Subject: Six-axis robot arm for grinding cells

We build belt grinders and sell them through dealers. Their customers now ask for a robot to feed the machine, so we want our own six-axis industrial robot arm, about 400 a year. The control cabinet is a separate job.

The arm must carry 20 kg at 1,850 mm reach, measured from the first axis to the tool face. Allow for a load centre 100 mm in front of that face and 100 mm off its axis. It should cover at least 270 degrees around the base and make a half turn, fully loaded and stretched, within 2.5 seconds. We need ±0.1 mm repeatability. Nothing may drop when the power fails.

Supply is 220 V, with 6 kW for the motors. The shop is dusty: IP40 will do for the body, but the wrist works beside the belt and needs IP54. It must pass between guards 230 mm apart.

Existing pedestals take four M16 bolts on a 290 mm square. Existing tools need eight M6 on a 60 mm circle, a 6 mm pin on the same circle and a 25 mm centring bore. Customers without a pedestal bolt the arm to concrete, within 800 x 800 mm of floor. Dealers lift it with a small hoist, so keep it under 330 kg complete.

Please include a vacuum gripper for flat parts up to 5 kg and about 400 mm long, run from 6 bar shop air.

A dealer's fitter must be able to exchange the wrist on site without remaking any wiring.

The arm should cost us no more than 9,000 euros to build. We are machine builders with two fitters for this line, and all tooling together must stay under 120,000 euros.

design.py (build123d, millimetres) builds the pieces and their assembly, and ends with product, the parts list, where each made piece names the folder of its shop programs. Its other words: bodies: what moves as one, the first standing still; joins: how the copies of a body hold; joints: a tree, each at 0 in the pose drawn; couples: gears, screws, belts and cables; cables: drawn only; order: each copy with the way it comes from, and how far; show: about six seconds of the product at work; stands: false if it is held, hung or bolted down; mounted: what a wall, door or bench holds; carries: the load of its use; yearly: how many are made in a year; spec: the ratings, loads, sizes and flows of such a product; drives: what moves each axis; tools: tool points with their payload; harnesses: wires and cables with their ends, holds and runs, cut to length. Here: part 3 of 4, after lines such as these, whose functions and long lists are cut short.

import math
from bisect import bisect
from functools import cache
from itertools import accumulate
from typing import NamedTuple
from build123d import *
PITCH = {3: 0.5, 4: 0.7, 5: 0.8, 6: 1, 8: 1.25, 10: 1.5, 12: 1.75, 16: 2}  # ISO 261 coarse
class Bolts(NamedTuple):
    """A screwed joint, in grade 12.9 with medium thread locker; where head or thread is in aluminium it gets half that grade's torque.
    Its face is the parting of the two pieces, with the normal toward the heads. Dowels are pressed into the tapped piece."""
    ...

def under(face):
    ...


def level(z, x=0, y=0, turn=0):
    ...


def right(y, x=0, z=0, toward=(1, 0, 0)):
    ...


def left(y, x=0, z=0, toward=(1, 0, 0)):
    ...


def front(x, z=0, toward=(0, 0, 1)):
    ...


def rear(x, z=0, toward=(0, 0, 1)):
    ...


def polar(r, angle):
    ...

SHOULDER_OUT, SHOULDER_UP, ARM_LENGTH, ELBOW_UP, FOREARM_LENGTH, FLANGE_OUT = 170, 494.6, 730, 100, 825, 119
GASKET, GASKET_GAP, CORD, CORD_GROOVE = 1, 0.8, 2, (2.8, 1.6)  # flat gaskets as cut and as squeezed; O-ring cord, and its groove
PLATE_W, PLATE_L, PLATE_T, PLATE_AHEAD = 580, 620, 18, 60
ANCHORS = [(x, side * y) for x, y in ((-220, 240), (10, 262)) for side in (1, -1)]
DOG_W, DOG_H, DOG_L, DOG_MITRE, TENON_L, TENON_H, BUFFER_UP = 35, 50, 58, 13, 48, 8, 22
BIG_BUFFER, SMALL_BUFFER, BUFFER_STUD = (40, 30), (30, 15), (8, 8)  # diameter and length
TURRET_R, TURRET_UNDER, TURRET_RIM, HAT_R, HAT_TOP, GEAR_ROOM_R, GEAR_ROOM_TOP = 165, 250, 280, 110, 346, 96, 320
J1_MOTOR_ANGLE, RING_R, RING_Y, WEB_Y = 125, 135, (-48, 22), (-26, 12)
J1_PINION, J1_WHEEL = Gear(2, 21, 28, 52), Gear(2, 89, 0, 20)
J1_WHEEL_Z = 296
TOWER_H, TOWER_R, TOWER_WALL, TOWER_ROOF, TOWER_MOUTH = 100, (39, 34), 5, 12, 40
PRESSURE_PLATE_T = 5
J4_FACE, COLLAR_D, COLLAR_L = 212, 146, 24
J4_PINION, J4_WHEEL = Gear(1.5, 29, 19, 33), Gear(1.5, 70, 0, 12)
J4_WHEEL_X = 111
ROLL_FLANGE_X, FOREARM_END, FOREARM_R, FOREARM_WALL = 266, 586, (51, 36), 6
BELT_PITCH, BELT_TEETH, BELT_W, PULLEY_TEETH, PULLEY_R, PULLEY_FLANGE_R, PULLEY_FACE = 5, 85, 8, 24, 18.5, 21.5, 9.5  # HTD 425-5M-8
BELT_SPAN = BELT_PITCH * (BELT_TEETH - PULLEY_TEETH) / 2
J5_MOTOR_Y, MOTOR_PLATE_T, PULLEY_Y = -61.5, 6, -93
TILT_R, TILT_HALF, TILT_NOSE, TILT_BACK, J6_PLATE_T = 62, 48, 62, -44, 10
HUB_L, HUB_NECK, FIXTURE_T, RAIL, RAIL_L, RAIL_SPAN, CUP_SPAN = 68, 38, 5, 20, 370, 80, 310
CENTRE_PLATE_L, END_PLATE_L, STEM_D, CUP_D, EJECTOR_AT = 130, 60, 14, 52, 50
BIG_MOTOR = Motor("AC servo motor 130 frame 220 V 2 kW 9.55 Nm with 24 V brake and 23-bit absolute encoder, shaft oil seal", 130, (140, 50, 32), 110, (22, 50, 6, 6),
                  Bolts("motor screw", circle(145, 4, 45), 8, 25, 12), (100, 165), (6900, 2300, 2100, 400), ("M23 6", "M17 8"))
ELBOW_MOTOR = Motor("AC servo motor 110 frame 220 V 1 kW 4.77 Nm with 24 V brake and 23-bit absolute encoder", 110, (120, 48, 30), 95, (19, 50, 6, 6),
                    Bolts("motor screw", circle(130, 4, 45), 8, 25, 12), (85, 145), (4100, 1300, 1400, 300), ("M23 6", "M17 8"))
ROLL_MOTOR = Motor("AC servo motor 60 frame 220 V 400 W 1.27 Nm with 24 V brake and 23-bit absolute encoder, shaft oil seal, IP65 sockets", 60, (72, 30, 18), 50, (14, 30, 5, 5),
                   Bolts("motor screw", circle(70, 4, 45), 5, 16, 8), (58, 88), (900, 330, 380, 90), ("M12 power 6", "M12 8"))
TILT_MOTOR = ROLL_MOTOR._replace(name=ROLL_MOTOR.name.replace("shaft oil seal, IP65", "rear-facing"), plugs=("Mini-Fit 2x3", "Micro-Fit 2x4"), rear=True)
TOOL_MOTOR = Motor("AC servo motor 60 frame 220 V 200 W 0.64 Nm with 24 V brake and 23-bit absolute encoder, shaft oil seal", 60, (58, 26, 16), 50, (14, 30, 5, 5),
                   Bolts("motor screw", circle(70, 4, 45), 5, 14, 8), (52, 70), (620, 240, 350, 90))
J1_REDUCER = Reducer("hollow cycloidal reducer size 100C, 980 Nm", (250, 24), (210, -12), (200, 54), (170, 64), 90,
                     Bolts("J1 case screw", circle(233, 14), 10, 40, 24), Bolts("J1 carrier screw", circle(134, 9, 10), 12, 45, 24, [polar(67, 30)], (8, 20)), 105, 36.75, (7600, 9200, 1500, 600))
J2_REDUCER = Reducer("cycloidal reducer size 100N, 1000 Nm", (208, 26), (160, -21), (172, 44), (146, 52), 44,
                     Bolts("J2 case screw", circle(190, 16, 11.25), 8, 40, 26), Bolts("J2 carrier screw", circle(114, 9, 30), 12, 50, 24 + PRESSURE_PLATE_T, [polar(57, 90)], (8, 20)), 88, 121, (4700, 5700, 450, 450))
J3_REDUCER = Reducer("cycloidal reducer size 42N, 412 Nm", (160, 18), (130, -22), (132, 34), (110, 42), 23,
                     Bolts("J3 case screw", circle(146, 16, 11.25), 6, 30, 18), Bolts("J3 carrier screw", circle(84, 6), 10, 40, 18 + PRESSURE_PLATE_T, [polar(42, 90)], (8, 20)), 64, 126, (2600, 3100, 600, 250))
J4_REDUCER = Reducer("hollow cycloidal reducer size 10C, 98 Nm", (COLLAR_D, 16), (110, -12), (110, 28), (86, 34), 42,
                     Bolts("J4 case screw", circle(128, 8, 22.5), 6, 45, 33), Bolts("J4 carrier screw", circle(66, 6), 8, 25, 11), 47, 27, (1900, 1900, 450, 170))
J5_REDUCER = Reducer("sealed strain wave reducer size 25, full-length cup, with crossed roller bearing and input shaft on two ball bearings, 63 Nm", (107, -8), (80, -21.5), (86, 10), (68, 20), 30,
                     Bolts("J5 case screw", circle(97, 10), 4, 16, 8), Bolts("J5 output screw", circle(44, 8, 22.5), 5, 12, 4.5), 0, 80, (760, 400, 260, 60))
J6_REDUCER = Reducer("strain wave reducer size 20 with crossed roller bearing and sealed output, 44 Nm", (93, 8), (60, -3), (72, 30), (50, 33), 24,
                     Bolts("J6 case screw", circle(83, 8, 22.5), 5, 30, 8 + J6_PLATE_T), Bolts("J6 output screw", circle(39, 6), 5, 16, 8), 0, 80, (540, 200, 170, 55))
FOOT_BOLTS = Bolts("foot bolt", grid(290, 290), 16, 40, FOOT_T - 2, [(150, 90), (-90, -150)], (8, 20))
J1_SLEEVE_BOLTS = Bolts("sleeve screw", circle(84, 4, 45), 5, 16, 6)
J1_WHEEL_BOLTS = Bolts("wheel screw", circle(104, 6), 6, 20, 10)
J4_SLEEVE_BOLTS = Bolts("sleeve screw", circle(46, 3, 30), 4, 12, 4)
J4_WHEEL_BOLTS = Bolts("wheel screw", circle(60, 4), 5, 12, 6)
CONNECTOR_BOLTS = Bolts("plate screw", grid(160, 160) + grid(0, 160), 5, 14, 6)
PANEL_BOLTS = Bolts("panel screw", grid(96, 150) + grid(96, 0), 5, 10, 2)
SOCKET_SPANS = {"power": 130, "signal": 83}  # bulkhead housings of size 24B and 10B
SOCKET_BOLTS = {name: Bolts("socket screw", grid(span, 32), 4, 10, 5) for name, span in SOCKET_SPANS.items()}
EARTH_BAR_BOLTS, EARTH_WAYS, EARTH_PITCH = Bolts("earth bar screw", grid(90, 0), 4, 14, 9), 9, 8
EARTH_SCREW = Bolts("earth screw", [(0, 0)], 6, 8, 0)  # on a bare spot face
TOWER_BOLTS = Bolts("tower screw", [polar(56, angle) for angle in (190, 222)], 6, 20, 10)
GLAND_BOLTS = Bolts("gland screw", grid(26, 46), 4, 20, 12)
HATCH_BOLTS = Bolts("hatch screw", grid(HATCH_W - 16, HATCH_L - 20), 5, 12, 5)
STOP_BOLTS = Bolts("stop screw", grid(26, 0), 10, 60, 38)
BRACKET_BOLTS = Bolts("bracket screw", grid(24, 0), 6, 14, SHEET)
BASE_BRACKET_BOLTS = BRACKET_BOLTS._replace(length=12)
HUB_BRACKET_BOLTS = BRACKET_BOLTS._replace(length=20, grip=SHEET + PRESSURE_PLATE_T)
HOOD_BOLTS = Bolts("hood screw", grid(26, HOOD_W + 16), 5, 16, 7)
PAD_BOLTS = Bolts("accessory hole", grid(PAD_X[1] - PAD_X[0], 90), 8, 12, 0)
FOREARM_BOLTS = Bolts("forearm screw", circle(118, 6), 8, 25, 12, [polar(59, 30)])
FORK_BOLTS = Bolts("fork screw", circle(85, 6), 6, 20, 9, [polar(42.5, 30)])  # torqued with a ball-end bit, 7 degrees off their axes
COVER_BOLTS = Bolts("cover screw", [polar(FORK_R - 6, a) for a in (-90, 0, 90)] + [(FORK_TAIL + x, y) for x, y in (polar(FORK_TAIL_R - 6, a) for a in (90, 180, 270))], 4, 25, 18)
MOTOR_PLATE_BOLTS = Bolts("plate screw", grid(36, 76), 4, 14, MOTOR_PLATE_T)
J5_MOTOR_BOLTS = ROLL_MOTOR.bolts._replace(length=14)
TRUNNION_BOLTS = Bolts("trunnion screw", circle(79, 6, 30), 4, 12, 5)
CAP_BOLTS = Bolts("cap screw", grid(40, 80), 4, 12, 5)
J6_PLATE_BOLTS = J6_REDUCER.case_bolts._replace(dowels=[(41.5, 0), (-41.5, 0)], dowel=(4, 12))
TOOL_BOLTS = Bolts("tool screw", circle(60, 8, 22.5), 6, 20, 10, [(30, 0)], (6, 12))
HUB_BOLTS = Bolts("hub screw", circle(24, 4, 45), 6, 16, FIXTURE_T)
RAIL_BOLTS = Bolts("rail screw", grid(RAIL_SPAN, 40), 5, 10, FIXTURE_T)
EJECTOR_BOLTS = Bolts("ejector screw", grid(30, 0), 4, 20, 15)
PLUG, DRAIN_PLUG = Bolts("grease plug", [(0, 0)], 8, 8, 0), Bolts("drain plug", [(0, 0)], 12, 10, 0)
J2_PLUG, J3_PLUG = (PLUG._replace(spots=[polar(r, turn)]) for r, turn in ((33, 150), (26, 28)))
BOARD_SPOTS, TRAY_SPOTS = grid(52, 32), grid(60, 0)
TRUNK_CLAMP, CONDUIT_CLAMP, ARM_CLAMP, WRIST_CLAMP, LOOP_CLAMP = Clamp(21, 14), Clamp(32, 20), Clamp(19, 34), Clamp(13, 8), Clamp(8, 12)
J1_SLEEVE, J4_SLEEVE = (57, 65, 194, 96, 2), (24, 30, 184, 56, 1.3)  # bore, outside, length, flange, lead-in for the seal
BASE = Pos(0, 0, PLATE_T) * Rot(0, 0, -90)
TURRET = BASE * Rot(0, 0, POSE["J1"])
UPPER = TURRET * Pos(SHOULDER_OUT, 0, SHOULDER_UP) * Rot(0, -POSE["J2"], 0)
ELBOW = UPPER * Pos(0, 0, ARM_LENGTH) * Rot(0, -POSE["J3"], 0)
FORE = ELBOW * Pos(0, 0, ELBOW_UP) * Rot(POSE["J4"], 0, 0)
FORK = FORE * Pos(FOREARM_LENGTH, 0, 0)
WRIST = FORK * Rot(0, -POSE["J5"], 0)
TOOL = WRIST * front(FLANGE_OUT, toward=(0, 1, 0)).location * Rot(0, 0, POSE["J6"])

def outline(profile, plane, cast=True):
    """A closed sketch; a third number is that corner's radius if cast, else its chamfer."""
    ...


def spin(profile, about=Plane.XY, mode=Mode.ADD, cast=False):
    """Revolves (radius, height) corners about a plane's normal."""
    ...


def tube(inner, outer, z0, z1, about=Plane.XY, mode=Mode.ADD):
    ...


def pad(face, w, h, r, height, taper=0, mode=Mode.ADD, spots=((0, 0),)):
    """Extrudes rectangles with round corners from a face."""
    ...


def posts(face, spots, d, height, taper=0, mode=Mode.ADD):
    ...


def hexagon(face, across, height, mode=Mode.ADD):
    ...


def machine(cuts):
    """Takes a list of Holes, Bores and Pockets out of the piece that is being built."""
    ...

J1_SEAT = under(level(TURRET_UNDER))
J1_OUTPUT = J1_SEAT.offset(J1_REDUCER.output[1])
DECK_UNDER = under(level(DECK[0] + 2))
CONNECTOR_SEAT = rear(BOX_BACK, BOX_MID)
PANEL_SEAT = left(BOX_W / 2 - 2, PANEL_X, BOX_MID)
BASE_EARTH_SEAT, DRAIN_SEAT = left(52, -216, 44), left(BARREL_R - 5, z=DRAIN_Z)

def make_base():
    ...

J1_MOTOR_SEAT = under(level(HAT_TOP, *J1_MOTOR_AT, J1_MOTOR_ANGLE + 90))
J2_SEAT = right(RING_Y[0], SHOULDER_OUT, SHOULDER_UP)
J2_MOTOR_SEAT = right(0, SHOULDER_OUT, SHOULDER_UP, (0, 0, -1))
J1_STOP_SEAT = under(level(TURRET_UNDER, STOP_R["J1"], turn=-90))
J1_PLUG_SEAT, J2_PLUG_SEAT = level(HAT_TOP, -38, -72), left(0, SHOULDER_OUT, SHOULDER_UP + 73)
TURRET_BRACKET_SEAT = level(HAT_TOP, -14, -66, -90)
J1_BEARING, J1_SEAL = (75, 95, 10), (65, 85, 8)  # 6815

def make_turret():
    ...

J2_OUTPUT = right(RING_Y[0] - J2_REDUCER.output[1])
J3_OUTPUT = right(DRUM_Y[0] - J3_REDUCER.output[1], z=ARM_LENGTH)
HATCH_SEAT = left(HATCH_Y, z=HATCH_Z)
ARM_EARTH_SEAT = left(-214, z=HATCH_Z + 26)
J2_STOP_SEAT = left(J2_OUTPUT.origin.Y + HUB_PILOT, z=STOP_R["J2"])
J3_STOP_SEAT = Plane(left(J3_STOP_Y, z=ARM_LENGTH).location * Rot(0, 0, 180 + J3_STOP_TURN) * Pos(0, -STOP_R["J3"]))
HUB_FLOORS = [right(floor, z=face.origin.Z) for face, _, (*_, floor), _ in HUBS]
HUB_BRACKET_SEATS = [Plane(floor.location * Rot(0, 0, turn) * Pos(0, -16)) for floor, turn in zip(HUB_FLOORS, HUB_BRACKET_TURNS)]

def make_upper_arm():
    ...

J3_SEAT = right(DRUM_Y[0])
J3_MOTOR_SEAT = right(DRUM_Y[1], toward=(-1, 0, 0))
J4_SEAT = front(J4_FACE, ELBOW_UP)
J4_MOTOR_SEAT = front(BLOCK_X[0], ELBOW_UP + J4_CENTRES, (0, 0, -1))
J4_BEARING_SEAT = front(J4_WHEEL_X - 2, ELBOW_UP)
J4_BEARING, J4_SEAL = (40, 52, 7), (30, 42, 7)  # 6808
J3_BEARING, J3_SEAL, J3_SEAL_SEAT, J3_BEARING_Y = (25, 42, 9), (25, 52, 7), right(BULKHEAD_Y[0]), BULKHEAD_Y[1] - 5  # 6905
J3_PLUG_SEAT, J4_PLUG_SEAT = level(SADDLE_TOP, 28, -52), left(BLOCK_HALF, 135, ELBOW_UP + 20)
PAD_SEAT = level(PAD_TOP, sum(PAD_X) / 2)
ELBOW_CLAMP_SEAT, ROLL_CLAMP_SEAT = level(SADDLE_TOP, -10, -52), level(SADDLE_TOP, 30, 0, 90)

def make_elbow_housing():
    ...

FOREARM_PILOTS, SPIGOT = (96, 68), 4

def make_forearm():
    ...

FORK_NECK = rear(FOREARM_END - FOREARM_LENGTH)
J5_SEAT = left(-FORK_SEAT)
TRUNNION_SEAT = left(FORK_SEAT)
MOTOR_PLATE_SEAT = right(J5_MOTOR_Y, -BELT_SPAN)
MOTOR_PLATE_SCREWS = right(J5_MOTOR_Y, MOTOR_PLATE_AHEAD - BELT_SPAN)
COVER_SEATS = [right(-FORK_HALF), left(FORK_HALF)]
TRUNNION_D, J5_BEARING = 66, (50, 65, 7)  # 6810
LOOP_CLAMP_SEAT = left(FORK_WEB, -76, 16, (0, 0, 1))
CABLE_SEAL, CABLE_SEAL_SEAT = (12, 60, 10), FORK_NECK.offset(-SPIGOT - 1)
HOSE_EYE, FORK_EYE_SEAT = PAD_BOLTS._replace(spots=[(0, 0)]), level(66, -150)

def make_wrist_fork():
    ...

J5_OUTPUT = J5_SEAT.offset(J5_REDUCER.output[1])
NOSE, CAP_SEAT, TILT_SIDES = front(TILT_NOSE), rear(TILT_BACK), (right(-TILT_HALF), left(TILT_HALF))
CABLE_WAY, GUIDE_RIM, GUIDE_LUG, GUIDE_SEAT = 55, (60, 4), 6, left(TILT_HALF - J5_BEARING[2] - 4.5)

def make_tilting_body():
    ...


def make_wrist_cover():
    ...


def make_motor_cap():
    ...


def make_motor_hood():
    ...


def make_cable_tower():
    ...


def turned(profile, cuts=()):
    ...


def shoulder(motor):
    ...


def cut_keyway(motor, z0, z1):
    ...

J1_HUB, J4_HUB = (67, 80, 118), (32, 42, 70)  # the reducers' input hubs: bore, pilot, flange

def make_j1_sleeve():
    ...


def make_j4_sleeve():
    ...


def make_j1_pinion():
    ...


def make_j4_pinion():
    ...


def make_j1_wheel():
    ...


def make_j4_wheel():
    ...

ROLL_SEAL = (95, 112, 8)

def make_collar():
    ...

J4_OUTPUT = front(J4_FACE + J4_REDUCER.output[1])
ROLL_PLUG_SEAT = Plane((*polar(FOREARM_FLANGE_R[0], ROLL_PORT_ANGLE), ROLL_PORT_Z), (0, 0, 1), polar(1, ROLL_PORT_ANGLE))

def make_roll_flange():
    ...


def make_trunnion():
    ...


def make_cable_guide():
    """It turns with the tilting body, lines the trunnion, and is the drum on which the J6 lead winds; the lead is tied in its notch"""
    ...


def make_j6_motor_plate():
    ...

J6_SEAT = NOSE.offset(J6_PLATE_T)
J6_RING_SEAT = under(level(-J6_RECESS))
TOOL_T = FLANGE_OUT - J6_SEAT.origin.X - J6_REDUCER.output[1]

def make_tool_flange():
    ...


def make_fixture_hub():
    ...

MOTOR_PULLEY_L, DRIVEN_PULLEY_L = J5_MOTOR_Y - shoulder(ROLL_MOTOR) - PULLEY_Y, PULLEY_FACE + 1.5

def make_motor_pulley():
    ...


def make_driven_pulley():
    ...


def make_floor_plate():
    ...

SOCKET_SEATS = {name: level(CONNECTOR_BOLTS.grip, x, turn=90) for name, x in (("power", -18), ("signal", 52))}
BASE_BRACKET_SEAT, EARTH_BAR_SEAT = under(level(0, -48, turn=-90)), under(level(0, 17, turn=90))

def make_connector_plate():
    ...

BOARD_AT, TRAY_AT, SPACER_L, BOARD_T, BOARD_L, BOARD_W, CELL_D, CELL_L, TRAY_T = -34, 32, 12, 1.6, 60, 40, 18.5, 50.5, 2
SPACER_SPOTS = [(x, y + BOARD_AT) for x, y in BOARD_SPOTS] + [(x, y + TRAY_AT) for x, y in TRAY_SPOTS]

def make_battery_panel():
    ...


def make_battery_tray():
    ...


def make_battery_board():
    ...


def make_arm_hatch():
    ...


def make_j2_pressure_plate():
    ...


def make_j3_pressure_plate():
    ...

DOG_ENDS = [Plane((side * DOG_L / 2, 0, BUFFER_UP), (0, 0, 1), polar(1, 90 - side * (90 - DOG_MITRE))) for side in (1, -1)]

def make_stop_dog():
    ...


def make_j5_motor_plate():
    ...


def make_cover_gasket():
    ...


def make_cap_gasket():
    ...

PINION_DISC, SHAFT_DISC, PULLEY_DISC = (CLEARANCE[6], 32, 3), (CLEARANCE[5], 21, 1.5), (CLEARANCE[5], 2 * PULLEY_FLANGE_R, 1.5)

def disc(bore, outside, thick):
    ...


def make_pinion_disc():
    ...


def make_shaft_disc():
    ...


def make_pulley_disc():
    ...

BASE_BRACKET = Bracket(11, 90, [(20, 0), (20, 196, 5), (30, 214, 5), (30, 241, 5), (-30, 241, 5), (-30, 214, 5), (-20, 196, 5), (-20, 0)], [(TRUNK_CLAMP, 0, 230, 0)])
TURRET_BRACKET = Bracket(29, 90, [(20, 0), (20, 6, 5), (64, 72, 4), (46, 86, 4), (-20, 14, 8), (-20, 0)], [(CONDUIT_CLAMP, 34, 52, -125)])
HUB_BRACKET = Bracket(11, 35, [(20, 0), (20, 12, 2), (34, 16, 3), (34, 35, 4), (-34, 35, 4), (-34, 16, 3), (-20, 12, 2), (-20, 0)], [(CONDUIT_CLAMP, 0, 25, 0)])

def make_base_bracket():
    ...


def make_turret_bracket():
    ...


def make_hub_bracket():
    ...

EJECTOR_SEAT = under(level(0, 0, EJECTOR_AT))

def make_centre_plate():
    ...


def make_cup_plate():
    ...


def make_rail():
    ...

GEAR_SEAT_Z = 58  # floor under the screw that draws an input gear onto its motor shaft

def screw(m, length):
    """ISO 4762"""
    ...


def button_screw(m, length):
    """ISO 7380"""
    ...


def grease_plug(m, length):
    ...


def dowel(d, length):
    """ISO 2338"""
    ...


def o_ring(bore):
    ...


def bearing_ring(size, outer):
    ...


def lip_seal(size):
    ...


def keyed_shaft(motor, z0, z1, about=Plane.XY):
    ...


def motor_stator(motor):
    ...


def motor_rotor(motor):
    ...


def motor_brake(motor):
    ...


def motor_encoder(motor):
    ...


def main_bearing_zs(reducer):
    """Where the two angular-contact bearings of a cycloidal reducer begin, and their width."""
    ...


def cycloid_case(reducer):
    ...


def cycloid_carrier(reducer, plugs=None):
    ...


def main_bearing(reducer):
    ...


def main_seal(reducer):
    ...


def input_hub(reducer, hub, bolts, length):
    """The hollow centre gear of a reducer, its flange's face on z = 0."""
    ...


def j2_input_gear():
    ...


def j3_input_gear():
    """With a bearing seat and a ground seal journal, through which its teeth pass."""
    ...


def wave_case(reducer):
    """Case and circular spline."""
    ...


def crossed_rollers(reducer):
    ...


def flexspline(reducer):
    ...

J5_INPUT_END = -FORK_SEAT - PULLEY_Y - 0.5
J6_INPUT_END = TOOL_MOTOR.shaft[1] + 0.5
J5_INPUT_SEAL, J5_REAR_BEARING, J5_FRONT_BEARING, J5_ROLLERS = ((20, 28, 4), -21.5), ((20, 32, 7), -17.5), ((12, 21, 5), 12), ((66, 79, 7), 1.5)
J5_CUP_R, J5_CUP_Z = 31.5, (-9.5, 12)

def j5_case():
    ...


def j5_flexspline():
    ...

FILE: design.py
def j5_wave_generator():
    ((rear_d, _, rear_w), z0), ((front_d, _, front_w), z1) = J5_REAR_BEARING, J5_FRONT_BEARING
    with BuildPart() as cam:
        tube(0, 2 * J5_CUP_R - 1.8, J5_CUP_Z[0], J5_CUP_Z[0] + 9)
        tube(0, rear_d - 0.06, DRIVEN_PULLEY_L - J5_INPUT_END - 0.5, 0)
        tube(0, rear_d + 3, z0 + rear_w + 0.05, 0)
        tube(0, front_d + 3, 0, z1 - 0.05)
        tube(0, front_d - 0.06, 0, z1 + front_w)
        keyed_shaft(ROLL_MOTOR, J5_INPUT_END + 0.5 - DRIVEN_PULLEY_L, J5_INPUT_END, under(Plane.XY))
    return cam.part


def j6_wave_generator():
    with BuildPart() as cam:
        tube(TOOL_MOTOR.shaft[0], J6_REDUCER.output[0] - 1.8, J6_PLATE_T, J6_PLATE_T + 9)
        tube(TOOL_MOTOR.shaft[0], 23, shoulder(TOOL_MOTOR), J6_INPUT_END)
        cut_keyway(TOOL_MOTOR, 0, J6_INPUT_END)
    return cam.part


def belt():
    """Round the driven pulley at the origin and the motor's at -x."""
    wrap, r, teeth = PULLEY_TEETH // 2, PULLEY_R - 0.55, []
    for k in range(BELT_TEETH):
        along = min(k, BELT_TEETH - k) - wrap / 2
        straight = min(max(along * BELT_PITCH, 0), BELT_SPAN)
        x, y = polar(r, 90 + (along - straight / BELT_PITCH) * 180 / wrap)
        teeth.append((x - straight, y if k < BELT_TEETH / 2 else -y))
    with BuildPart() as loop:
        with BuildSketch():
            with Locations((-BELT_SPAN / 2, 0)):
                SlotCenterToCenter(BELT_SPAN, 2 * PULLEY_R + 3.5)
                SlotCenterToCenter(BELT_SPAN, 2 * PULLEY_R + 0.04, mode=Mode.SUBTRACT)
            with Locations(*teeth):
                Circle(1.45)
        extrude(amount=BELT_W)
    return loop.part


@cache
def cable_clamp(clamp):
    with BuildPart() as block:
        pad(Plane.XY, clamp.bore + 33, 18, 3, clamp.bolts.grip)
        pad(Plane.XY, clamp.bore + 9, 18, 0, clamp.height)
        tube(0, clamp.bore + 9, -9, 9, left(0, z=clamp.height))
        split(bisect_by=Plane.XY)
        spin([(0, -9), (clamp.bore / 2 + 1, -9), (clamp.bore / 2, -8), (clamp.bore / 2, 8), (clamp.bore / 2 + 1, 9), (0, 9)], left(0, z=clamp.height), Mode.SUBTRACT)
        machine(clamp.bolts.cleared(Plane.XY))
    return block.part


def socket_housing(name):
    span = SOCKET_SPANS[name]
    with BuildPart() as housing:
        pad(Plane.XY, span + 10, 43, 4, SOCKET_BOLTS[name].grip)
        pad(Plane.XY, span - 10, 40, 4, 28)
        for side in (1, -1):  # locking levers
            near, far = side * (span / 2 - 33), side * (span / 2 - 7)
            for y in (20, -22):
                extrude(outline([(near, 8, 3), (far, 8, 3), (far, 22, 3), (near + 8 * side, 40, 3), (near, 34, 3)], Plane.XZ.offset(y)), 2, dir=(0, -1, 0))
        pad(Plane.XY, span - 20, 34, 2, 28, mode=Mode.SUBTRACT)
        machine(SOCKET_BOLTS[name].cleared(Plane.XY))
    return housing.part


# The contacts of each insert, by diameter
CONTACTS = {"power": {6: [(x, 10 * j - 10) for x in (-44, -29) for j in range(3)], 4: [(10 * i - 12, 7 * j - 10.5) for i in range(6) for j in range(4)]},
            "signal": {3: [(7 * i - 21, 5 * j - 12.5) for i in range(7) for j in range(6)]}}


def socket_insert(name):
    with BuildPart() as insert:
        pad(level(-8), SOCKET_SPANS[name] - 20, 34, 2, 32)
        for d, spots in CONTACTS[name].items():
            posts(level(24), spots, d, -12, mode=Mode.SUBTRACT)
    return insert.part


def earth_bar():
    ways, high = [(EARTH_PITCH * (k - (EARTH_WAYS - 1) / 2), 0) for k in range(EARTH_WAYS)], EARTH_BAR_BOLTS.grip
    with BuildPart() as bar:
        pad(Plane.XY, 100, 10, 0, high)
        posts(level(high), ways, 4.5, 1 - high, mode=Mode.SUBTRACT)
        posts(left(5, z=high / 2), ways, 6, 4)  # clamping screws
        machine(EARTH_BAR_BOLTS.cleared(Plane.XY))
    return bar.part


GLAND = (27, 62, 16)  # the rubber insert's holes are drawn as one bore


def cable_gland():
    bore, outside, height = GLAND
    with BuildPart() as gland:
        spin([(bore / 2, 0, 1), (outside / 2, 0), (outside / 2, GLAND_BOLTS.grip, 1), (20, GLAND_BOLTS.grip), (19, height), (bore / 2, height, 1)])
        machine(GLAND_BOLTS.cleared(Plane.XY))
    return gland.part


@cache
def buffer(d, length):
    """Polyurethane, cast onto a disc with a stud."""
    with BuildPart() as piece:
        spin([(0, 2), (d / 2, 2), (d / 2 - 1, length, 3), (0, length)], cast=True)
    return piece.part


@cache
def buffer_stud(d):
    m, length = BUFFER_STUD
    return turned(([(m / 2, -length, 0.6), (m / 2, 0), (d / 2, 0), (d / 2, 2)], [(0, -length), (0, 2)]))


@cache
def floor_anchor():  # its shank goes on 100 mm into the concrete; drawn down to the floor only
    with BuildPart() as anchor:
        spin([(0, -PLATE_T), (8, -PLATE_T), (8, 0), (15, 0), (15, 3), (8, 3), (8, 45, 1), (0, 45)])
        hexagon(level(3), 24, 14)
    return anchor.part


@cache
def eye_bolt():
    """DIN 580 M8"""
    with BuildPart() as eye:
        spin([(0, -11), (4, -11, 0.6), (4, 0), (10, 0), (10, 3), (7, 7), (0, 7)])
        with Locations((0, 0, 18)):
            Torus(14, 3.8, rotation=(0, 90, 0))
    return eye.part


@cache
def spacer():
    with BuildPart() as post:
        hexagon(Plane.XY, 5.5, SPACER_L)
        Hole(1.5)
    return post.part


@cache
def cell():
    return turned(([(CELL_D / 2, -CELL_L / 2, 0.8), (CELL_D / 2, CELL_L / 2, 0.8)], [(0, -CELL_L / 2), (0, CELL_L / 2)]))


@cache
def cell_tie():
    with BuildPart() as tie:
        for grow, mode in ((1.2, Mode.ADD), (0, Mode.SUBTRACT)):
            w, top = CELL_D + grow, TRAY_T + CELL_D + grow
            extrude(outline([(-w, -grow), (w, -grow), (w, top, CELL_D / 2 + grow), (-w, top, CELL_D / 2 + grow)], Plane.YZ), 1.8, both=True, mode=mode)
    return tie.part


@cache
def slot_nut():
    with BuildPart() as nut:
        extrude(outline([(-5, 1.8), (5, 1.8), (5, 3.3), (3.2, 5.2), (-3.2, 5.2), (-5, 3.3)], Plane.XZ), 5, both=True)
        tube(0, 5, 0, 6, mode=Mode.SUBTRACT)
    return nut.part


STEM_TOP, CUP_Z = -15, 37
CUP_PORT = left(16, z=STEM_TOP - 9)


@cache
def cup_holder():
    with BuildPart() as holder:
        spin([(2.5, STEM_TOP), (5, STEM_TOP), (5, -12), (STEM_D / 2, -12, 0.6), (STEM_D / 2, 30), (5, 30), (5, CUP_Z + 8), (2, CUP_Z + 8), (2, STEM_TOP + 6), (2.5, STEM_TOP + 6)])
        hexagon(level(FIXTURE_T), 19, 6)
    return holder.part


@cache
def hose_fitting():
    with BuildPart() as fitting:
        spin([(0, -16), (5.5, -16, 1), (5.5, 0), (2.5, 0), (2.5, 4.5), (0, 4.5)], level(STEM_TOP))
        tube(0, 10, -16, 0, CUP_PORT)
        tube(0, 4, -16, 0, CUP_PORT, Mode.SUBTRACT)
        tube(0, 2.5, STEM_TOP - 12, STEM_TOP + 5, mode=Mode.SUBTRACT)
    return fitting.part


@cache
def suction_cup():
    with BuildPart() as cup:
        spin([(5, 0), (13, 0, 2), (14, 9), (21, 14, 1.5), (16, 19), (CUP_D / 2, 31), (CUP_D / 2 - 2, 32), (12, 20), (15, 14), (5, 9)], level(CUP_Z), cast=True)
    return cup.part


@cache
def cup_nut():
    with BuildPart() as nut:
        hexagon(Plane.XY, 19, -5)
        Hole(STEM_D / 2)
    return nut.part


def ejector():
    """Supply on top, a vacuum port at each end, and the silencer's outlet in front."""
    with BuildPart() as block:
        pad(Plane.XY, 42, 24, 2, EJECTOR_BOLTS.grip, spots=[(0, -4)])
        tube(0, 11, 0, 26, level(0, 0, -9))
        tube(0, 11, -30, 30, Plane((0, -9, 8), z_dir=(1, 0, 0)))
        tube(0, 4, 8, 26, level(0, 0, -9), Mode.SUBTRACT)
        tube(0, 4.4, -30, 30, Plane((0, -9, 8), z_dir=(1, 0, 0)), Mode.SUBTRACT)
        tube(0, 3, 9, 17, right(0, z=8), Mode.SUBTRACT)
        machine(EJECTOR_BOLTS.cleared(Plane.XY))
    return block.part


# ---------------------------------------------------------------- places

FLIP = Rot(180, 0, 0)
PLATE = BASE * Pos(0, 0, -PLATE_T)
CONNECTORS, PANEL = BASE * CONNECTOR_SEAT.location, BASE * PANEL_SEAT.location
BOARD, TRAY = (PANEL * Pos(0, y, -SPACER_L) * FLIP for y in (BOARD_AT, TRAY_AT))
BASE_STAY, TURRET_STAY = CONNECTORS * BASE_BRACKET_SEAT.location, TURRET * TURRET_BRACKET_SEAT.location
HUB_STAYS = [UPPER * seat.offset(PRESSURE_PLATE_T).location for seat in HUB_BRACKET_SEATS]
SOCKETS, EARTH_BAR, TOWER = {name: CONNECTORS * seat.location for name, seat in SOCKET_SEATS.items()}, CONNECTORS * EARTH_BAR_SEAT.location, TURRET * Pos(0, 0, HAT_TOP)
DOGS = [TURRET * J1_STOP_SEAT.location, UPPER * J2_STOP_SEAT.location, UPPER * J3_STOP_SEAT.location]
BUFFERS = [dog * face.location for dog in DOGS for face in DOG_ENDS]
J3_BEARING_AT, GUIDE = ELBOW * right(J3_BEARING_Y).location, WRIST * GUIDE_SEAT.location
HATCH, HOOD, FOREARM = UPPER * HATCH_SEAT.location, ELBOW * J4_MOTOR_SEAT.location * FLIP, FORE * front(ROLL_FLANGE_X).location
COVERS, CAP = [FORK * seat.offset(GASKET_GAP).location for seat in COVER_SEATS], WRIST * CAP_SEAT.offset(GASKET_GAP).location
FIXTURE = TOOL * Pos(0, 0, HUB_L)
CUPS = [FIXTURE * Pos(0, side * CUP_SPAN / 2) for side in (1, -1)]
FITTINGS = [CUPS[0] * Rot(0, 0, -90), CUPS[1]]
EJECTOR = FIXTURE * EJECTOR_SEAT.location
EYES = [ELBOW * PAD_SEAT.location * Pos(PAD_BOLTS.spots[1]), FORK * FORK_EYE_SEAT.location]

MOTORS = {"J1": BIG_MOTOR, "J2": BIG_MOTOR, "J3": ELBOW_MOTOR, "J4": ROLL_MOTOR, "J5": TILT_MOTOR, "J6": TOOL_MOTOR}

REDUCERS = {"J1": J1_REDUCER, "J2": J2_REDUCER, "J3": J3_REDUCER, "J4": J4_REDUCER, "J5": J5_REDUCER, "J6": J6_REDUCER}
MOTOR_AT = {"J1": TURRET * J1_MOTOR_SEAT.location, "J2": TURRET * J2_MOTOR_SEAT.location, "J3": ELBOW * J3_MOTOR_SEAT.location, "J4": ELBOW * J4_MOTOR_SEAT.location * Rot(0, 0, 90),
            "J5": FORK * MOTOR_PLATE_SEAT.location, "J6": WRIST * NOSE.location * Rot(0, 0, -90)}
CASE_AT = {"J1": TURRET * J1_SEAT.location, "J2": TURRET * J2_SEAT.location, "J3": ELBOW * J3_SEAT.location, "J4": ELBOW * J4_SEAT.location,
           "J5": FORK * J5_SEAT.location, "J6": WRIST * J6_SEAT.location}
OUTPUT_FACE = {"J1": BASE * J1_OUTPUT.location, "J2": UPPER * J2_OUTPUT.location, "J3": UPPER * J3_OUTPUT.location, "J4": FORE * J4_OUTPUT.location,
               "J5": WRIST * J5_OUTPUT.location, "J6": TOOL * Pos(0, 0, -TOOL_T)}
OUTPUT_AT = {axis: face * Pos(0, 0, -REDUCERS[axis].output[1]) for axis, face in OUTPUT_FACE.items()}
ROTOR_AT = {**MOTOR_AT, "J1": MOTOR_AT["J1"] * Rot(0, 0, -90), "J4": MOTOR_AT["J4"] * Rot(0, 0, -90), "J5": MOTOR_AT["J5"] * Rot(0, 0, 180 / PULLEY_TEETH)}
J1_WHEEL_AT = TURRET * level(J1_WHEEL_Z, turn=J1_MOTOR_ANGLE + 180 / J1_WHEEL.teeth).location
J4_WHEEL_AT = ELBOW * rear(J4_WHEEL_X + J4_WHEEL.z1, ELBOW_UP).location * Rot(0, 0, 180 / J4_WHEEL.teeth)
PULLEYS = [ROTOR_AT["J5"] * Pos(0, 0, J5_MOTOR_Y - PULLEY_Y), FORK * right(PULLEY_Y).location]
J4_SLEEVE_FACE = FOREARM * Pos(0, 0, SPIGOT)
RING_IN = CORD_GROOVE[1] - CORD / 2  # from a face to the middle of its O-ring

# Screwed joints: the body that carries each, its screws, and its parting face
SCREWED = {
    "foot": ("base", FOOT_BOLTS, BASE),
    "J1 sleeve": ("base", J1_SLEEVE_BOLTS, BASE * DECK_UNDER.location),
    "connector plate": ("base", CONNECTOR_BOLTS, CONNECTORS),
    "power socket": ("base", SOCKET_BOLTS["power"], SOCKETS["power"]),
    "signal socket": ("base", SOCKET_BOLTS["signal"], SOCKETS["signal"]),
    "earth bar": ("base", EARTH_BAR_BOLTS, EARTH_BAR),
    "base earth": ("base", EARTH_SCREW, BASE * BASE_EARTH_SEAT.location),
    "base bracket": ("base", BASE_BRACKET_BOLTS, BASE_STAY),
    "panel": ("base", PANEL_BOLTS, PANEL),
    "J1 wheel": ("J1 input", J1_WHEEL_BOLTS, J1_WHEEL_AT),
    "J1 pinion": ("J1 rotor", Bolts("end screw", [(0, 0)], 6, 16, PINION_DISC[2]), ROTOR_AT["J1"] * Pos(0, 0, J1_PINION.z1)),
    "J1 stop": ("turret", STOP_BOLTS, DOGS[0] * Pos(0, 0, -TENON_H)),
    "tower": ("turret", TOWER_BOLTS, TOWER),
    "gland": ("turret", GLAND_BOLTS, TOWER * Pos(0, 0, TOWER_H)),
    "turret bracket": ("turret", BRACKET_BOLTS, TURRET_STAY),
    "J2 gear": ("J2 rotor", Bolts("end screw", [(0, 0)], 6, 20, GEAR_SEAT_Z), ROTOR_AT["J2"]),
    "J2 stop": ("upper arm", STOP_BOLTS, DOGS[1] * Pos(0, 0, -TENON_H)),
    "J3 stop": ("upper arm", STOP_BOLTS, DOGS[2] * Pos(0, 0, -TENON_H)),
    "lower bracket": ("upper arm", HUB_BRACKET_BOLTS, UPPER * HUB_BRACKET_SEATS[0].location),
    "upper bracket": ("upper arm", HUB_BRACKET_BOLTS, UPPER * HUB_BRACKET_SEATS[1].location),
    "hatch": ("upper arm", HATCH_BOLTS, HATCH),
    "arm earth": ("upper arm", EARTH_SCREW, UPPER * ARM_EARTH_SEAT.location),
    "J3 gear": ("J3 rotor", Bolts("end screw", [(0, 0)], 6, 20, GEAR_SEAT_Z), ROTOR_AT["J3"]),
    "hood": ("elbow", HOOD_BOLTS, HOOD),
    "J4 wheel": ("J4 input", J4_WHEEL_BOLTS, J4_WHEEL_AT),
    "J4 sleeve": ("forearm", J4_SLEEVE_BOLTS, J4_SLEEVE_FACE),
    "forearm": ("forearm", FOREARM_BOLTS, FOREARM),
    "fork": ("forearm", FORK_BOLTS, FORK * FORK_NECK.location),
    "trunnion": ("forearm", TRUNNION_BOLTS, FORK * TRUNNION_SEAT.location),
    "J5 plate": ("forearm", MOTOR_PLATE_BOLTS, FORK * MOTOR_PLATE_SCREWS.location),
    "belt cover": ("forearm", COVER_BOLTS, COVERS[0]),
    "cable cover": ("forearm", COVER_BOLTS, COVERS[1]),
    "cap": ("wrist", CAP_BOLTS, CAP),
    "tool": ("flange", TOOL_BOLTS, TOOL),
    "hub": ("flange", HUB_BOLTS, FIXTURE),
    "centre plate": ("flange", RAIL_BOLTS, FIXTURE * Pos(0, 0, FIXTURE_T) * FLIP),
    "front plate": ("flange", RAIL_BOLTS, CUPS[0] * Pos(0, 0, FIXTURE_T) * FLIP),
    "rear plate": ("flange", RAIL_BOLTS, CUPS[1] * Pos(0, 0, FIXTURE_T) * FLIP),
    "ejector": ("flange", EJECTOR_BOLTS, EJECTOR)}
# For each axis, the body with its motor and the reducer's case, and the body on the reducer's output
SIDES = {"J1": ("turret", "base"), "J2": ("turret", "upper arm"), "J3": ("elbow", "upper arm"), "J4": ("elbow", "forearm"), "J5": ("forearm", "wrist"), "J6": ("wrist", "flange")}
for axis, (case_body, output_body) in SIDES.items():
    SCREWED[f"{axis} motor"] = (case_body, J5_MOTOR_BOLTS if axis == "J5" else MOTORS[axis].bolts, MOTOR_AT[axis] * FLIP)
    SCREWED[f"{axis} case"] = (case_body, REDUCERS[axis].case_bolts, CASE_AT[axis] * FLIP if axis == "J5" else CASE_AT[axis])
    SCREWED[f"{axis} output"] = (output_body, REDUCERS[axis].output_bolts, OUTPUT_FACE[axis])
SCREWED["J6 case"] = ("wrist", J6_PLATE_BOLTS, WRIST * NOSE.location)

# Each cycloidal reducer has a plugged port on either side, so that new grease drives the old through it; J1's lower one is the drain in the base
PLUGS = [("turret", TURRET * J1_PLUG_SEAT.location), ("turret", TURRET * J2_PLUG_SEAT.location), ("upper arm", UPPER * HUB_FLOORS[0].location * Pos(J2_PLUG.spots[0])),
         ("upper arm", UPPER * HUB_FLOORS[1].location * Pos(J3_PLUG.spots[0])), ("elbow", ELBOW * J3_PLUG_SEAT.location), ("elbow", ELBOW * J4_PLUG_SEAT.location),
         ("forearm", OUTPUT_FACE["J4"] * ROLL_PLUG_SEAT.location)]

CLAMPS = {
    "Trunk clamp-1": ("base", TRUNK_CLAMP, BASE_STAY * BASE_BRACKET.seat().location),
    "Conduit clamp-1": ("turret", CONDUIT_CLAMP, TURRET_STAY * TURRET_BRACKET.seat().location),
    "Conduit clamp-2": ("upper arm", CONDUIT_CLAMP, HUB_STAYS[0] * HUB_BRACKET.seat().location),
    "Arm clamp-1": ("upper arm", ARM_CLAMP, HATCH * FLIP),
    "Conduit clamp-3": ("upper arm", CONDUIT_CLAMP, HUB_STAYS[1] * HUB_BRACKET.seat().location),
    "Conduit clamp-4": ("elbow", CONDUIT_CLAMP, ELBOW * ELBOW_CLAMP_SEAT.location),
    "Wrist clamp-1": ("elbow", WRIST_CLAMP, ELBOW * ROLL_CLAMP_SEAT.location * Rot(0, 0, 180)),
    "Loop clamp-1": ("forearm", LOOP_CLAMP, FORK * LOOP_CLAMP_SEAT.location)}
SCREWED.update({name: (body, clamp.bolts, place) for name, (body, clamp, place) in CLAMPS.items()})

# The places of all screws and dowels by size, and their copies' names by joint
SCREWS, DOWELS, SCREWS_OF, DOWELS_OF = {}, {}, {}, {}
for joint, (_, bolts, face) in SCREWED.items():
    for places, names, title, size, spots, z in ((SCREWS, SCREWS_OF, "Screw M", (bolts.m, bolts.length), bolts.spots, bolts.grip),
                                                 (DOWELS, DOWELS_OF, "Dowel ", bolts.dowel, bolts.dowels, -bolts.dowel[1] / 2)):
        names[joint] = []
        for x, y in spots:
            places.setdefault(size, []).append(face * Pos(x, y, z))
            names[joint].append(f"{title}{size[0]}x{size[1]}-{len(places[size])}")


def clamp_places(clamp):
    return [place for _, kind, place in CLAMPS.values() if kind == clamp]


def bearing_places(axis):
    return [CASE_AT[axis] * Pos(0, 0, z) for z in main_bearing_zs(REDUCERS[axis])[:2]]


if __name__ == "__main__":
    cover, hub_bracket, rail, cup_plate, shaft_disc, pulley_disc = make_wrist_cover(), make_hub_bracket(), make_rail(), make_cup_plate(), make_shaft_disc(), make_pulley_disc()
    cover_gasket, stop_dog = make_cover_gasket(), make_stop_dog()
    assembly = Compound(children=[
        PLATE * make_floor_plate(),  # Floor plate-1
        *[BASE * Pos(spot) * floor_anchor() for spot in ANCHORS],  # Floor anchor
        BASE * make_base(),  # Base-1
        BASE * DECK_UNDER.location * FLIP * make_j1_sleeve(),  # J1 sleeve-1
        CONNECTORS * make_connector_plate(),  # Connector plate-1
        SOCKETS["power"] * socket_housing("power"),  # Socket housing-1
        SOCKETS["power"] * socket_insert("power"),  # Socket insert-1
        SOCKETS["signal"] * socket_housing("signal"),  # Signal housing-1
        SOCKETS["signal"] * socket_insert("signal"),  # Signal insert-1
        EARTH_BAR * earth_bar(),  # Earth bar-1
        BASE * DRAIN_SEAT.location * grease_plug(DRAIN_PLUG.m, DRAIN_PLUG.length),  # Drain plug-1
        BASE_STAY * make_base_bracket(),  # Base bracket-1
        PANEL * make_battery_panel(),  # Battery panel-1
        *[PANEL * Pos(x, y, -SPACER_L) * spacer() for x, y in SPACER_SPOTS],  # Spacer
        BOARD * make_battery_board(),  # Battery board-1
        TRAY * make_battery_tray(),  # Battery tray-1
        *[TRAY * Pos(0, side * CELL_D / 2, TRAY_T + CELL_D / 2) * Rot(0, 90, 0) * cell() for side in (1, -1)],  # Cell
        *[TRAY * Pos(x, 0) * cell_tie() for x in (12, -12)],  # Cell tie
        *[PANEL * Pos(x, y, PANEL_BOLTS.grip) * button_screw(3, 6) for x, y in SPACER_SPOTS],  # Button screw M3x6
        *[BOARD * Pos(x, y, BOARD_T) * button_screw(3, 6) for x, y in BOARD_SPOTS],  # Button screw M3x6
        *[TRAY * Pos(x, y, TRAY_T) * button_screw(3, 6) for x, y in TRAY_SPOTS],  # Button screw M3x6
        TURRET * make_turret(),  # Turret-1
        J1_WHEEL_AT * make_j1_wheel(),  # J1 wheel-1
        ROTOR_AT["J1"] * make_j1_pinion(),  # J1 pinion-1
        ROTOR_AT["J1"] * Pos(0, 0, J1_PINION.z1) * make_pinion_disc(),  # Pinion disc-1
        TURRET * Pos(0, 0, GEAR_ROOM_TOP) * bearing_ring(J1_BEARING, True),  # J1 bearing outer-1
        TURRET * Pos(0, 0, GEAR_ROOM_TOP) * bearing_ring(J1_BEARING, False),  # J1 bearing inner-1
        TURRET * Pos(0, 0, GEAR_ROOM_TOP + J1_BEARING[2] + 1) * lip_seal(J1_SEAL),  # J1 sleeve seal-1
        TURRET_STAY * make_turret_bracket(),  # Turret bracket-1
        TOWER * make_cable_tower(),  # Cable tower-1
        TOWER * Pos(0, 0, TOWER_H) * cable_gland(),  # Cable gland-1
        UPPER * make_upper_arm(),  # Upper arm-1
        UPPER * HUB_FLOORS[0].location * make_j2_pressure_plate(),  # J2 pressure plate-1
        UPPER * HUB_FLOORS[1].location * make_j3_pressure_plate(),  # J3 pressure plate-1
        *[place * hub_bracket for place in HUB_STAYS],  # Hub bracket
        HATCH * make_arm_hatch(),  # Arm hatch-1
        *[place * stop_dog for place in DOGS],  # Stop dog
        *[place * buffer(*BIG_BUFFER) for place in BUFFERS[:4]],  # Buffer 40
        *[place * buffer_stud(BIG_BUFFER[0]) for place in BUFFERS[:4]],  # Buffer 40 stud
        *[place * buffer(*SMALL_BUFFER) for place in BUFFERS[4:]],  # Buffer 30
        *[place * buffer_stud(SMALL_BUFFER[0]) for place in BUFFERS[4:]],  # Buffer 30 stud
        ELBOW * make_elbow_housing(),  # Elbow housing-1
        J3_BEARING_AT * bearing_ring(J3_BEARING, True),  # J3 bearing outer-1
        J3_BEARING_AT * bearing_ring(J3_BEARING, False),  # J3 bearing inner-1
        ELBOW * J3_SEAL_SEAT.location * FLIP * lip_seal(J3_SEAL),  # J3 input seal-1
        HOOD * make_motor_hood(),  # Motor hood-1
        J4_WHEEL_AT * make_j4_wheel(),  # J4 wheel-1
        ROTOR_AT["J4"] * make_j4_pinion(),  # J4 pinion-1
        ROTOR_AT["J4"] * Pos(0, 0, J4_PINION.z1) * shaft_disc,  # Shaft disc-1
        ROTOR_AT["J4"] * Pos(0, 0, J4_PINION.z1 + SHAFT_DISC[2]) * button_screw(5, 12),  # Button screw M5x12-1
        ELBOW * J4_BEARING_SEAT.location * FLIP * bearing_ring(J4_BEARING, True),  # J4 bearing outer-1
        ELBOW * J4_BEARING_SEAT.location * FLIP * bearing_ring(J4_BEARING, False),  # J4 bearing inner-1
        ELBOW * J4_BEARING_SEAT.location * FLIP * Pos(0, 0, J4_BEARING[2] + 1) * lip_seal(J4_SEAL),  # J4 sleeve seal-1
        CASE_AT["J4"] * Pos(0, 0, J4_REDUCER.flange[1]) * make_collar(),  # Collar-1
        CASE_AT["J4"] * Pos(0, 0, J4_REDUCER.flange[1] + COLLAR_L - 8.5) * lip_seal(ROLL_SEAL),  # Roll seal-1
        OUTPUT_FACE["J4"] * make_roll_flange(),  # Roll flange-1
        J4_SLEEVE_FACE * FLIP * make_j4_sleeve(),  # J4 sleeve-1
        FOREARM * make_forearm(),  # Forearm-1
        FORK * make_wrist_fork(),  # Wrist fork-1
        FORK * CABLE_SEAL_SEAT.location * FLIP * disc(*CABLE_SEAL),  # Cable seal-1
        *[place * cover for place in COVERS],  # Wrist cover
        *[FORK * seat.location * cover_gasket for seat in COVER_SEATS],  # Cover gasket
        FORK * MOTOR_PLATE_SEAT.location * make_j5_motor_plate(),  # J5 motor plate-1
        PULLEYS[0] * make_motor_pulley(),  # Motor pulley-1
        PULLEYS[1] * make_driven_pulley(),  # Driven pulley-1
        *[place * pulley_disc for place in PULLEYS],  # Pulley disc
        *[place * Pos(0, 0, PULLEY_DISC[2]) * button_screw(5, 12) for place in PULLEYS],  # Button screw M5x12
        PULLEYS[1] * Pos(0, 0, -(PULLEY_FACE + BELT_W) / 2) * belt(),  # Belt-1
        FORK * TRUNNION_SEAT.location * FLIP * make_trunnion(),  # Trunnion-1
        FORK * right(TILT_HALF).location * bearing_ring(J5_BEARING, True),  # J5 bearing outer-1
        FORK * right(TILT_HALF).location * bearing_ring(J5_BEARING, False),  # J5 bearing inner-1
        WRIST * make_tilting_body(),  # Tilting body-1
        GUIDE * make_cable_guide(),  # Cable guide-1
        CAP * make_motor_cap(),  # Motor cap-1
        WRIST * CAP_SEAT.location * make_cap_gasket(),  # Cap gasket-1
        WRIST * NOSE.location * make_j6_motor_plate(),  # J6 motor plate-1
        ROTOR_AT["J6"] * Pos(0, 0, J6_INPUT_END) * shaft_disc,  # Shaft disc-2
        ROTOR_AT["J6"] * Pos(0, 0, J6_INPUT_END + SHAFT_DISC[2]) * button_screw(5, 12),  # Button screw M5x12-4
        TOOL * make_tool_flange(),  # Tool flange-1
        *[place * eye_bolt() for place in EYES],  # Hose eye
        TOOL * make_fixture_hub(),  # Fixture hub-1
        FIXTURE * make_centre_plate(),  # Centre plate-1
        *[FIXTURE * Pos(side * RAIL_SPAN / 2, 0, FIXTURE_T + RAIL / 2) * Rot(90, 0, 0) * rail for side in (1, -1)],  # Rail
        *[place * Pos(x, y, FIXTURE_T) * slot_nut() for place in (FIXTURE, *CUPS) for x, y in RAIL_BOLTS.spots],  # Slot nut
        *[place * cup_plate for place in CUPS],  # Cup plate
        *[place * cup_holder() for place in CUPS],  # Cup holder
        *[place * suction_cup() for place in CUPS],  # Suction cup
        *[place * cup_nut() for place in CUPS],  # Cup nut
        *[place * hose_fitting() for place in FITTINGS],  # Hose fitting
        EJECTOR * ejector(),  # Ejector-1
        *[place * grease_plug(PLUG.m, PLUG.length) for _, place in PLUGS],  # Grease plug
        BASE * DECK_UNDER.offset(-RING_IN).location * o_ring(J1_SLEEVE[1]),  # J1 sleeve O-ring-1
        J4_SLEEVE_FACE * Pos(0, 0, -RING_IN) * o_ring(J4_SLEEVE[1]),  # J4 sleeve O-ring-1
        *[place * Pos(0, 0, -RING_IN) * o_ring(TOOL_MOTOR.pilot + 2) for place in (MOTOR_AT["J6"], CASE_AT["J6"] * J6_RING_SEAT.location)],  # J6 O-ring
        *[MOTOR_AT[axis] * motor_stator(BIG_MOTOR) for axis in ("J1", "J2")],  # Motor 2 kW stator
        *[ROTOR_AT[axis] * motor_rotor(BIG_MOTOR) for axis in ("J1", "J2")],  # Motor 2 kW rotor
        *[MOTOR_AT[axis] * motor_brake(BIG_MOTOR) for axis in ("J1", "J2")],  # Motor 2 kW brake
        *[MOTOR_AT[axis] * motor_encoder(BIG_MOTOR) for axis in ("J1", "J2")],  # Motor 2 kW encoder
        MOTOR_AT["J3"] * motor_stator(ELBOW_MOTOR),  # Motor 1 kW stator-1
        ROTOR_AT["J3"] * motor_rotor(ELBOW_MOTOR),  # Motor 1 kW rotor-1
        MOTOR_AT["J3"] * motor_brake(ELBOW_MOTOR),  # Motor 1 kW brake-1
        MOTOR_AT["J3"] * motor_encoder(ELBOW_MOTOR),  # Motor 1 kW encoder-1
        MOTOR_AT["J4"] * motor_stator(ROLL_MOTOR),  # Motor 400 W stator-1
        ROTOR_AT["J4"] * motor_rotor(ROLL_MOTOR),  # Motor 400 W rotor-1
        MOTOR_AT["J4"] * motor_brake(ROLL_MOTOR),  # Motor 400 W brake-1
        MOTOR_AT["J4"] * motor_encoder(ROLL_MOTOR),  # Motor 400 W encoder-1
        MOTOR_AT["J5"] * motor_stator(TILT_MOTOR),  # Motor 400 W wrist stator-1
        ROTOR_AT["J5"] * motor_rotor(TILT_MOTOR),  # Motor 400 W wrist rotor-1
        MOTOR_AT["J5"] * motor_brake(TILT_MOTOR),  # Motor 400 W wrist brake-1
        MOTOR_AT["J5"] * motor_encoder(TILT_MOTOR),  # Motor 400 W wrist encoder-1
        MOTOR_AT["J6"] * motor_stator(TOOL_MOTOR),  # Motor 200 W stator-1
        ROTOR_AT["J6"] * motor_rotor(TOOL_MOTOR),  # Motor 200 W rotor-1
        MOTOR_AT["J6"] * motor_brake(TOOL_MOTOR),  # Motor 200 W brake-1
        MOTOR_AT["J6"] * motor_encoder(TOOL_MOTOR),  # Motor 200 W encoder-1
        CASE_AT["J1"] * cycloid_case(J1_REDUCER),  # J1 reducer case-1
        OUTPUT_AT["J1"] * cycloid_carrier(J1_REDUCER),  # J1 reducer carrier-1
        *[place * main_bearing(J1_REDUCER) for place in bearing_places("J1")],  # J1 main bearing
        CASE_AT["J1"] * Pos(0, 0, J1_REDUCER.front[1] - 7) * main_seal(J1_REDUCER),  # J1 main seal-1
        CASE_AT["J2"] * cycloid_case(J2_REDUCER),  # J2 reducer case-1
        OUTPUT_AT["J2"] * cycloid_carrier(J2_REDUCER, J2_PLUG),  # J2 reducer carrier-1
        *[place * main_bearing(J2_REDUCER) for place in bearing_places("J2")],  # J2 main bearing
        CASE_AT["J2"] * Pos(0, 0, J2_REDUCER.front[1] - 7) * main_seal(J2_REDUCER),  # J2 main seal-1
        CASE_AT["J3"] * cycloid_case(J3_REDUCER),  # J3 reducer case-1
        OUTPUT_AT["J3"] * cycloid_carrier(J3_REDUCER, J3_PLUG),  # J3 reducer carrier-1
        *[place * main_bearing(J3_REDUCER) for place in bearing_places("J3")],  # J3 main bearing
        CASE_AT["J3"] * Pos(0, 0, J3_REDUCER.front[1] - 7) * main_seal(J3_REDUCER),  # J3 main seal-1
        CASE_AT["J4"] * cycloid_case(J4_REDUCER),  # J4 reducer case-1
        OUTPUT_AT["J4"] * cycloid_carrier(J4_REDUCER),  # J4 reducer carrier-1
        *[place * main_bearing(J4_REDUCER) for place in bearing_places("J4")],  # J4 main bearing
        CASE_AT["J4"] * Pos(0, 0, J4_REDUCER.front[1] - 7) * main_seal(J4_REDUCER),  # J4 main seal-1
        J1_WHEEL_AT * input_hub(J1_REDUCER, J1_HUB, J1_WHEEL_BOLTS, J1_WHEEL_Z - TURRET_UNDER),  # J1 input gear-1
        ROTOR_AT["J2"] * j2_input_gear(),  # J2 input gear-1
        ROTOR_AT["J3"] * j3_input_gear(),  # J3 input gear-1
        J4_WHEEL_AT * input_hub(J4_REDUCER, J4_HUB, J4_WHEEL_BOLTS, J4_FACE - J4_WHEEL_X - J4_WHEEL.z1),  # J4 input gear-1
        CASE_AT["J5"] * j5_case(),  # J5 reducer case-1
        CASE_AT["J5"] * Pos(0, 0, J5_ROLLERS[1]) * disc(*J5_ROLLERS[0]),  # J5 main bearing-1
        CASE_AT["J5"] * Pos(0, 0, J5_REAR_BEARING[1]) * disc(*J5_REAR_BEARING[0]),  # J5 rear input bearing-1
        CASE_AT["J5"] * Pos(0, 0, J5_FRONT_BEARING[1]) * disc(*J5_FRONT_BEARING[0]),  # J5 front input bearing-1
        CASE_AT["J5"] * Pos(0, 0, J5_REAR_BEARING[1]) * FLIP * lip_seal(J5_INPUT_SEAL[0]),  # J5 input seal-1
        OUTPUT_AT["J5"] * j5_flexspline(),  # J5 flexspline-1
        CASE_AT["J6"] * wave_case(J6_REDUCER),  # J6 reducer case-1
        CASE_AT["J6"] * crossed_rollers(J6_REDUCER),  # J6 main bearing-1
        OUTPUT_AT["J6"] * flexspline(J6_REDUCER),  # J6 flexspline-1
        CASE_AT["J5"] * j5_wave_generator(),  # J5 wave generator-1
        ROTOR_AT["J6"] * j6_wave_generator(),  # J6 wave generator-1
        MOTOR_AT["J1"] * Pos(0, 0, -RING_IN) * o_ring(MOTORS["J1"].pilot + 2),  # J1 motor O-ring-1
        CASE_AT["J1"] * Pos(0, 0, RING_IN) * o_ring(J1_REDUCER.back[0] + 2),  # J1 case O-ring-1
        OUTPUT_FACE["J1"] * Pos(0, 0, -RING_IN) * o_ring(J1_REDUCER.ring),  # J1 carrier O-ring-1
        MOTOR_AT["J2"] * Pos(0, 0, -RING_IN) * o_ring(MOTORS["J2"].pilot + 2),  # J2 motor O-ring-1
        CASE_AT["J2"] * Pos(0, 0, RING_IN) * o_ring(J2_REDUCER.back[0] + 2),  # J2 case O-ring-1
        OUTPUT_FACE["J2"] * Pos(0, 0, -RING_IN) * o_ring(J2_REDUCER.ring),  # J2 carrier O-ring-1
        MOTOR_AT["J3"] * Pos(0, 0, -RING_IN) * o_ring(MOTORS["J3"].pilot + 2),  # J3 motor O-ring-1
        CASE_AT["J3"] * Pos(0, 0, RING_IN) * o_ring(J3_REDUCER.back[0] + 2),  # J3 case O-ring-1
        OUTPUT_FACE["J3"] * Pos(0, 0, -RING_IN) * o_ring(J3_REDUCER.ring),  # J3 carrier O-ring-1
        MOTOR_AT["J4"] * Pos(0, 0, -RING_IN) * o_ring(MOTORS["J4"].pilot + 2),  # J4 motor O-ring-1
        CASE_AT["J4"] * Pos(0, 0, RING_IN) * o_ring(J4_REDUCER.back[0] + 2),  # J4 case O-ring-1
        OUTPUT_FACE["J4"] * Pos(0, 0, -RING_IN) * o_ring(J4_REDUCER.ring),  # J4 carrier O-ring-1

        *[place * cable_clamp(TRUNK_CLAMP) for place in clamp_places(TRUNK_CLAMP)],  # Trunk clamp
        *[place * cable_clamp(CONDUIT_CLAMP) for place in clamp_places(CONDUIT_CLAMP)],  # Conduit clamp
        *[place * cable_clamp(ARM_CLAMP) for place in clamp_places(ARM_CLAMP)],  # Arm clamp
        *[place * cable_clamp(WRIST_CLAMP) for place in clamp_places(WRIST_CLAMP)],  # Wrist clamp
        *[place * cable_clamp(LOOP_CLAMP) for place in clamp_places(LOOP_CLAMP)],  # Loop clamp
        *[place * dowel(4, 12) for place in DOWELS[4, 12]],  # Dowel 4x12
        *[place * dowel(6, 12) for place in DOWELS[6, 12]],  # Dowel 6x12
        *[place * dowel(6, 16) for place in DOWELS[6, 16]],  # Dowel 6x16
        *[place * dowel(8, 20) for place in DOWELS[8, 20]],  # Dowel 8x20
        *[place * screw(4, 10) for place in SCREWS[4, 10]],  # Screw M4x10
        *[place * screw(4, 12) for place in SCREWS[4, 12]],  # Screw M4x12
        *[place * screw(4, 14) for place in SCREWS[4, 14]],  # Screw M4x14
        *[place * screw(4, 16) for place in SCREWS[4, 16]],  # Screw M4x16
        *[place * screw(4, 20) for place in SCREWS[4, 20]],  # Screw M4x20
        *[place * screw(4, 25) for place in SCREWS[4, 25]],  # Screw M4x25
        *[place * screw(5, 10) for place in SCREWS[5, 10]],  # Screw M5x10
        *[place * screw(5, 12) for place in SCREWS[5, 12]],  # Screw M5x12
        *[place * screw(5, 14) for place in SCREWS[5, 14]],  # Screw M5x14
        *[place * screw(5, 16) for place in SCREWS[5, 16]],  # Screw M5x16
        *[place * screw(5, 30) for place in SCREWS[5, 30]],  # Screw M5x30
        *[place * screw(6, 8) for place in SCREWS[6, 8]],  # Screw M6x8
        *[place * screw(6, 12) for place in SCREWS[6, 12]],  # Screw M6x12
        *[place * screw(6, 14) for place in SCREWS[6, 14]],  # Screw M6x14
        *[place * screw(6, 16) for place in SCREWS[6, 16]],  # Screw M6x16
        *[place * screw(6, 20) for place in SCREWS[6, 20]],  # Screw M6x20
        *[place * screw(6, 30) for place in SCREWS[6, 30]],  # Screw M6x30
        *[place * screw(6, 45) for place in SCREWS[6, 45]],  # Screw M6x45
        *[place * screw(8, 25) for place in SCREWS[8, 25]],  # Screw M8x25
        *[place * screw(8, 40) for place in SCREWS[8, 40]],  # Screw M8x40
        *[place * screw(10, 40) for place in SCREWS[10, 40]],  # Screw M10x40
        *[place * screw(10, 60) for place in SCREWS[10, 60]],  # Screw M10x60
        *[place * screw(12, 45) for place in SCREWS[12, 45]],  # Screw M12x45
        *[place * screw(12, 50) for place in SCREWS[12, 50]],  # Screw M12x50
        *[place * screw(16, 40) for place in SCREWS[16, 40]],  # Screw M16x40
    ])

# ---------------------------------------------------------------- product


def point(place, *at):
    return [round(v, 3) for v in (place * Pos(*at) if at else place).position]


def way(place, *along):
    return [round(v, 6) for v in (place * Pos(*(along or (0, 0, 1)))).position - place.position]


def copies(name, count, first=1):
    return [f"{name}-{k}" for k in range(first, first + count)]


def made(name, material, finish):
    return {name: {"folder": name.lower().replace(" ", "_"), "material": material, "finish": finish}}


def bought(name, sold_as, grams, finish, material="steel", threads=()):
    return {name: {"bought": sold_as, "grams": grams, "finish": finish, "material": material, **({"threads": threads} if threads else {})}}


def thread(d, z0, z1, male=False, pitch=None):
    return [{"male": male, "d": d, "pitch": pitch or PITCH[d], "from": [0, 0, z0], "to": [0, 0, z1]}]


RED, BLACK, DARK = "#d62838 paint", "#1b1b1d paint", "blackened steel"
MOTOR_NAMES = {"J1": ("2 kW", 1), "J2": ("2 kW", 2), "J3": ("1 kW", 1), "J4": ("400 W", 1), "J5": ("400 W wrist", 1), "J6": ("200 W", 1)}
CYCLOIDS = ("J1", "J2", "J3", "J4")
POWER_SOCKET = "heavy-duty modular bulkhead socket size 24B, 400 V, 6 poles of 40 A, 24 of 16 A and a leading earth"
SIGNAL_SOCKET = "heavy-duty bulkhead socket size 10B, 42 poles of 10 A"

PIECES = {
    **made("Floor plate", "mild steel S235", "#8f877c paint"), **made("Base", "cast iron", "#46474a paint"), **made("Turret", "ductile iron", RED),
    **made("Upper arm", "aluminium A356", RED), **made("Elbow housing", "aluminium A356", RED), **made("Motor hood", "aluminium A356", RED),
    **made("Forearm", "aluminium A356", RED), **made("Wrist fork", "aluminium A356", RED), **made("Tilting body", "aluminium A356", RED),
    **made("Motor cap", "aluminium A356", RED), **made("Wrist cover", "aluminium A356", BLACK), **made("Cable tower", "aluminium A356", RED), **made("Cable guide", "PA12", "white plastic"),
    **made("J2 pressure plate", "wear steel 450 HB", DARK), **made("J3 pressure plate", "wear steel 450 HB", DARK), **made("Stop dog", "steel C45", RED),
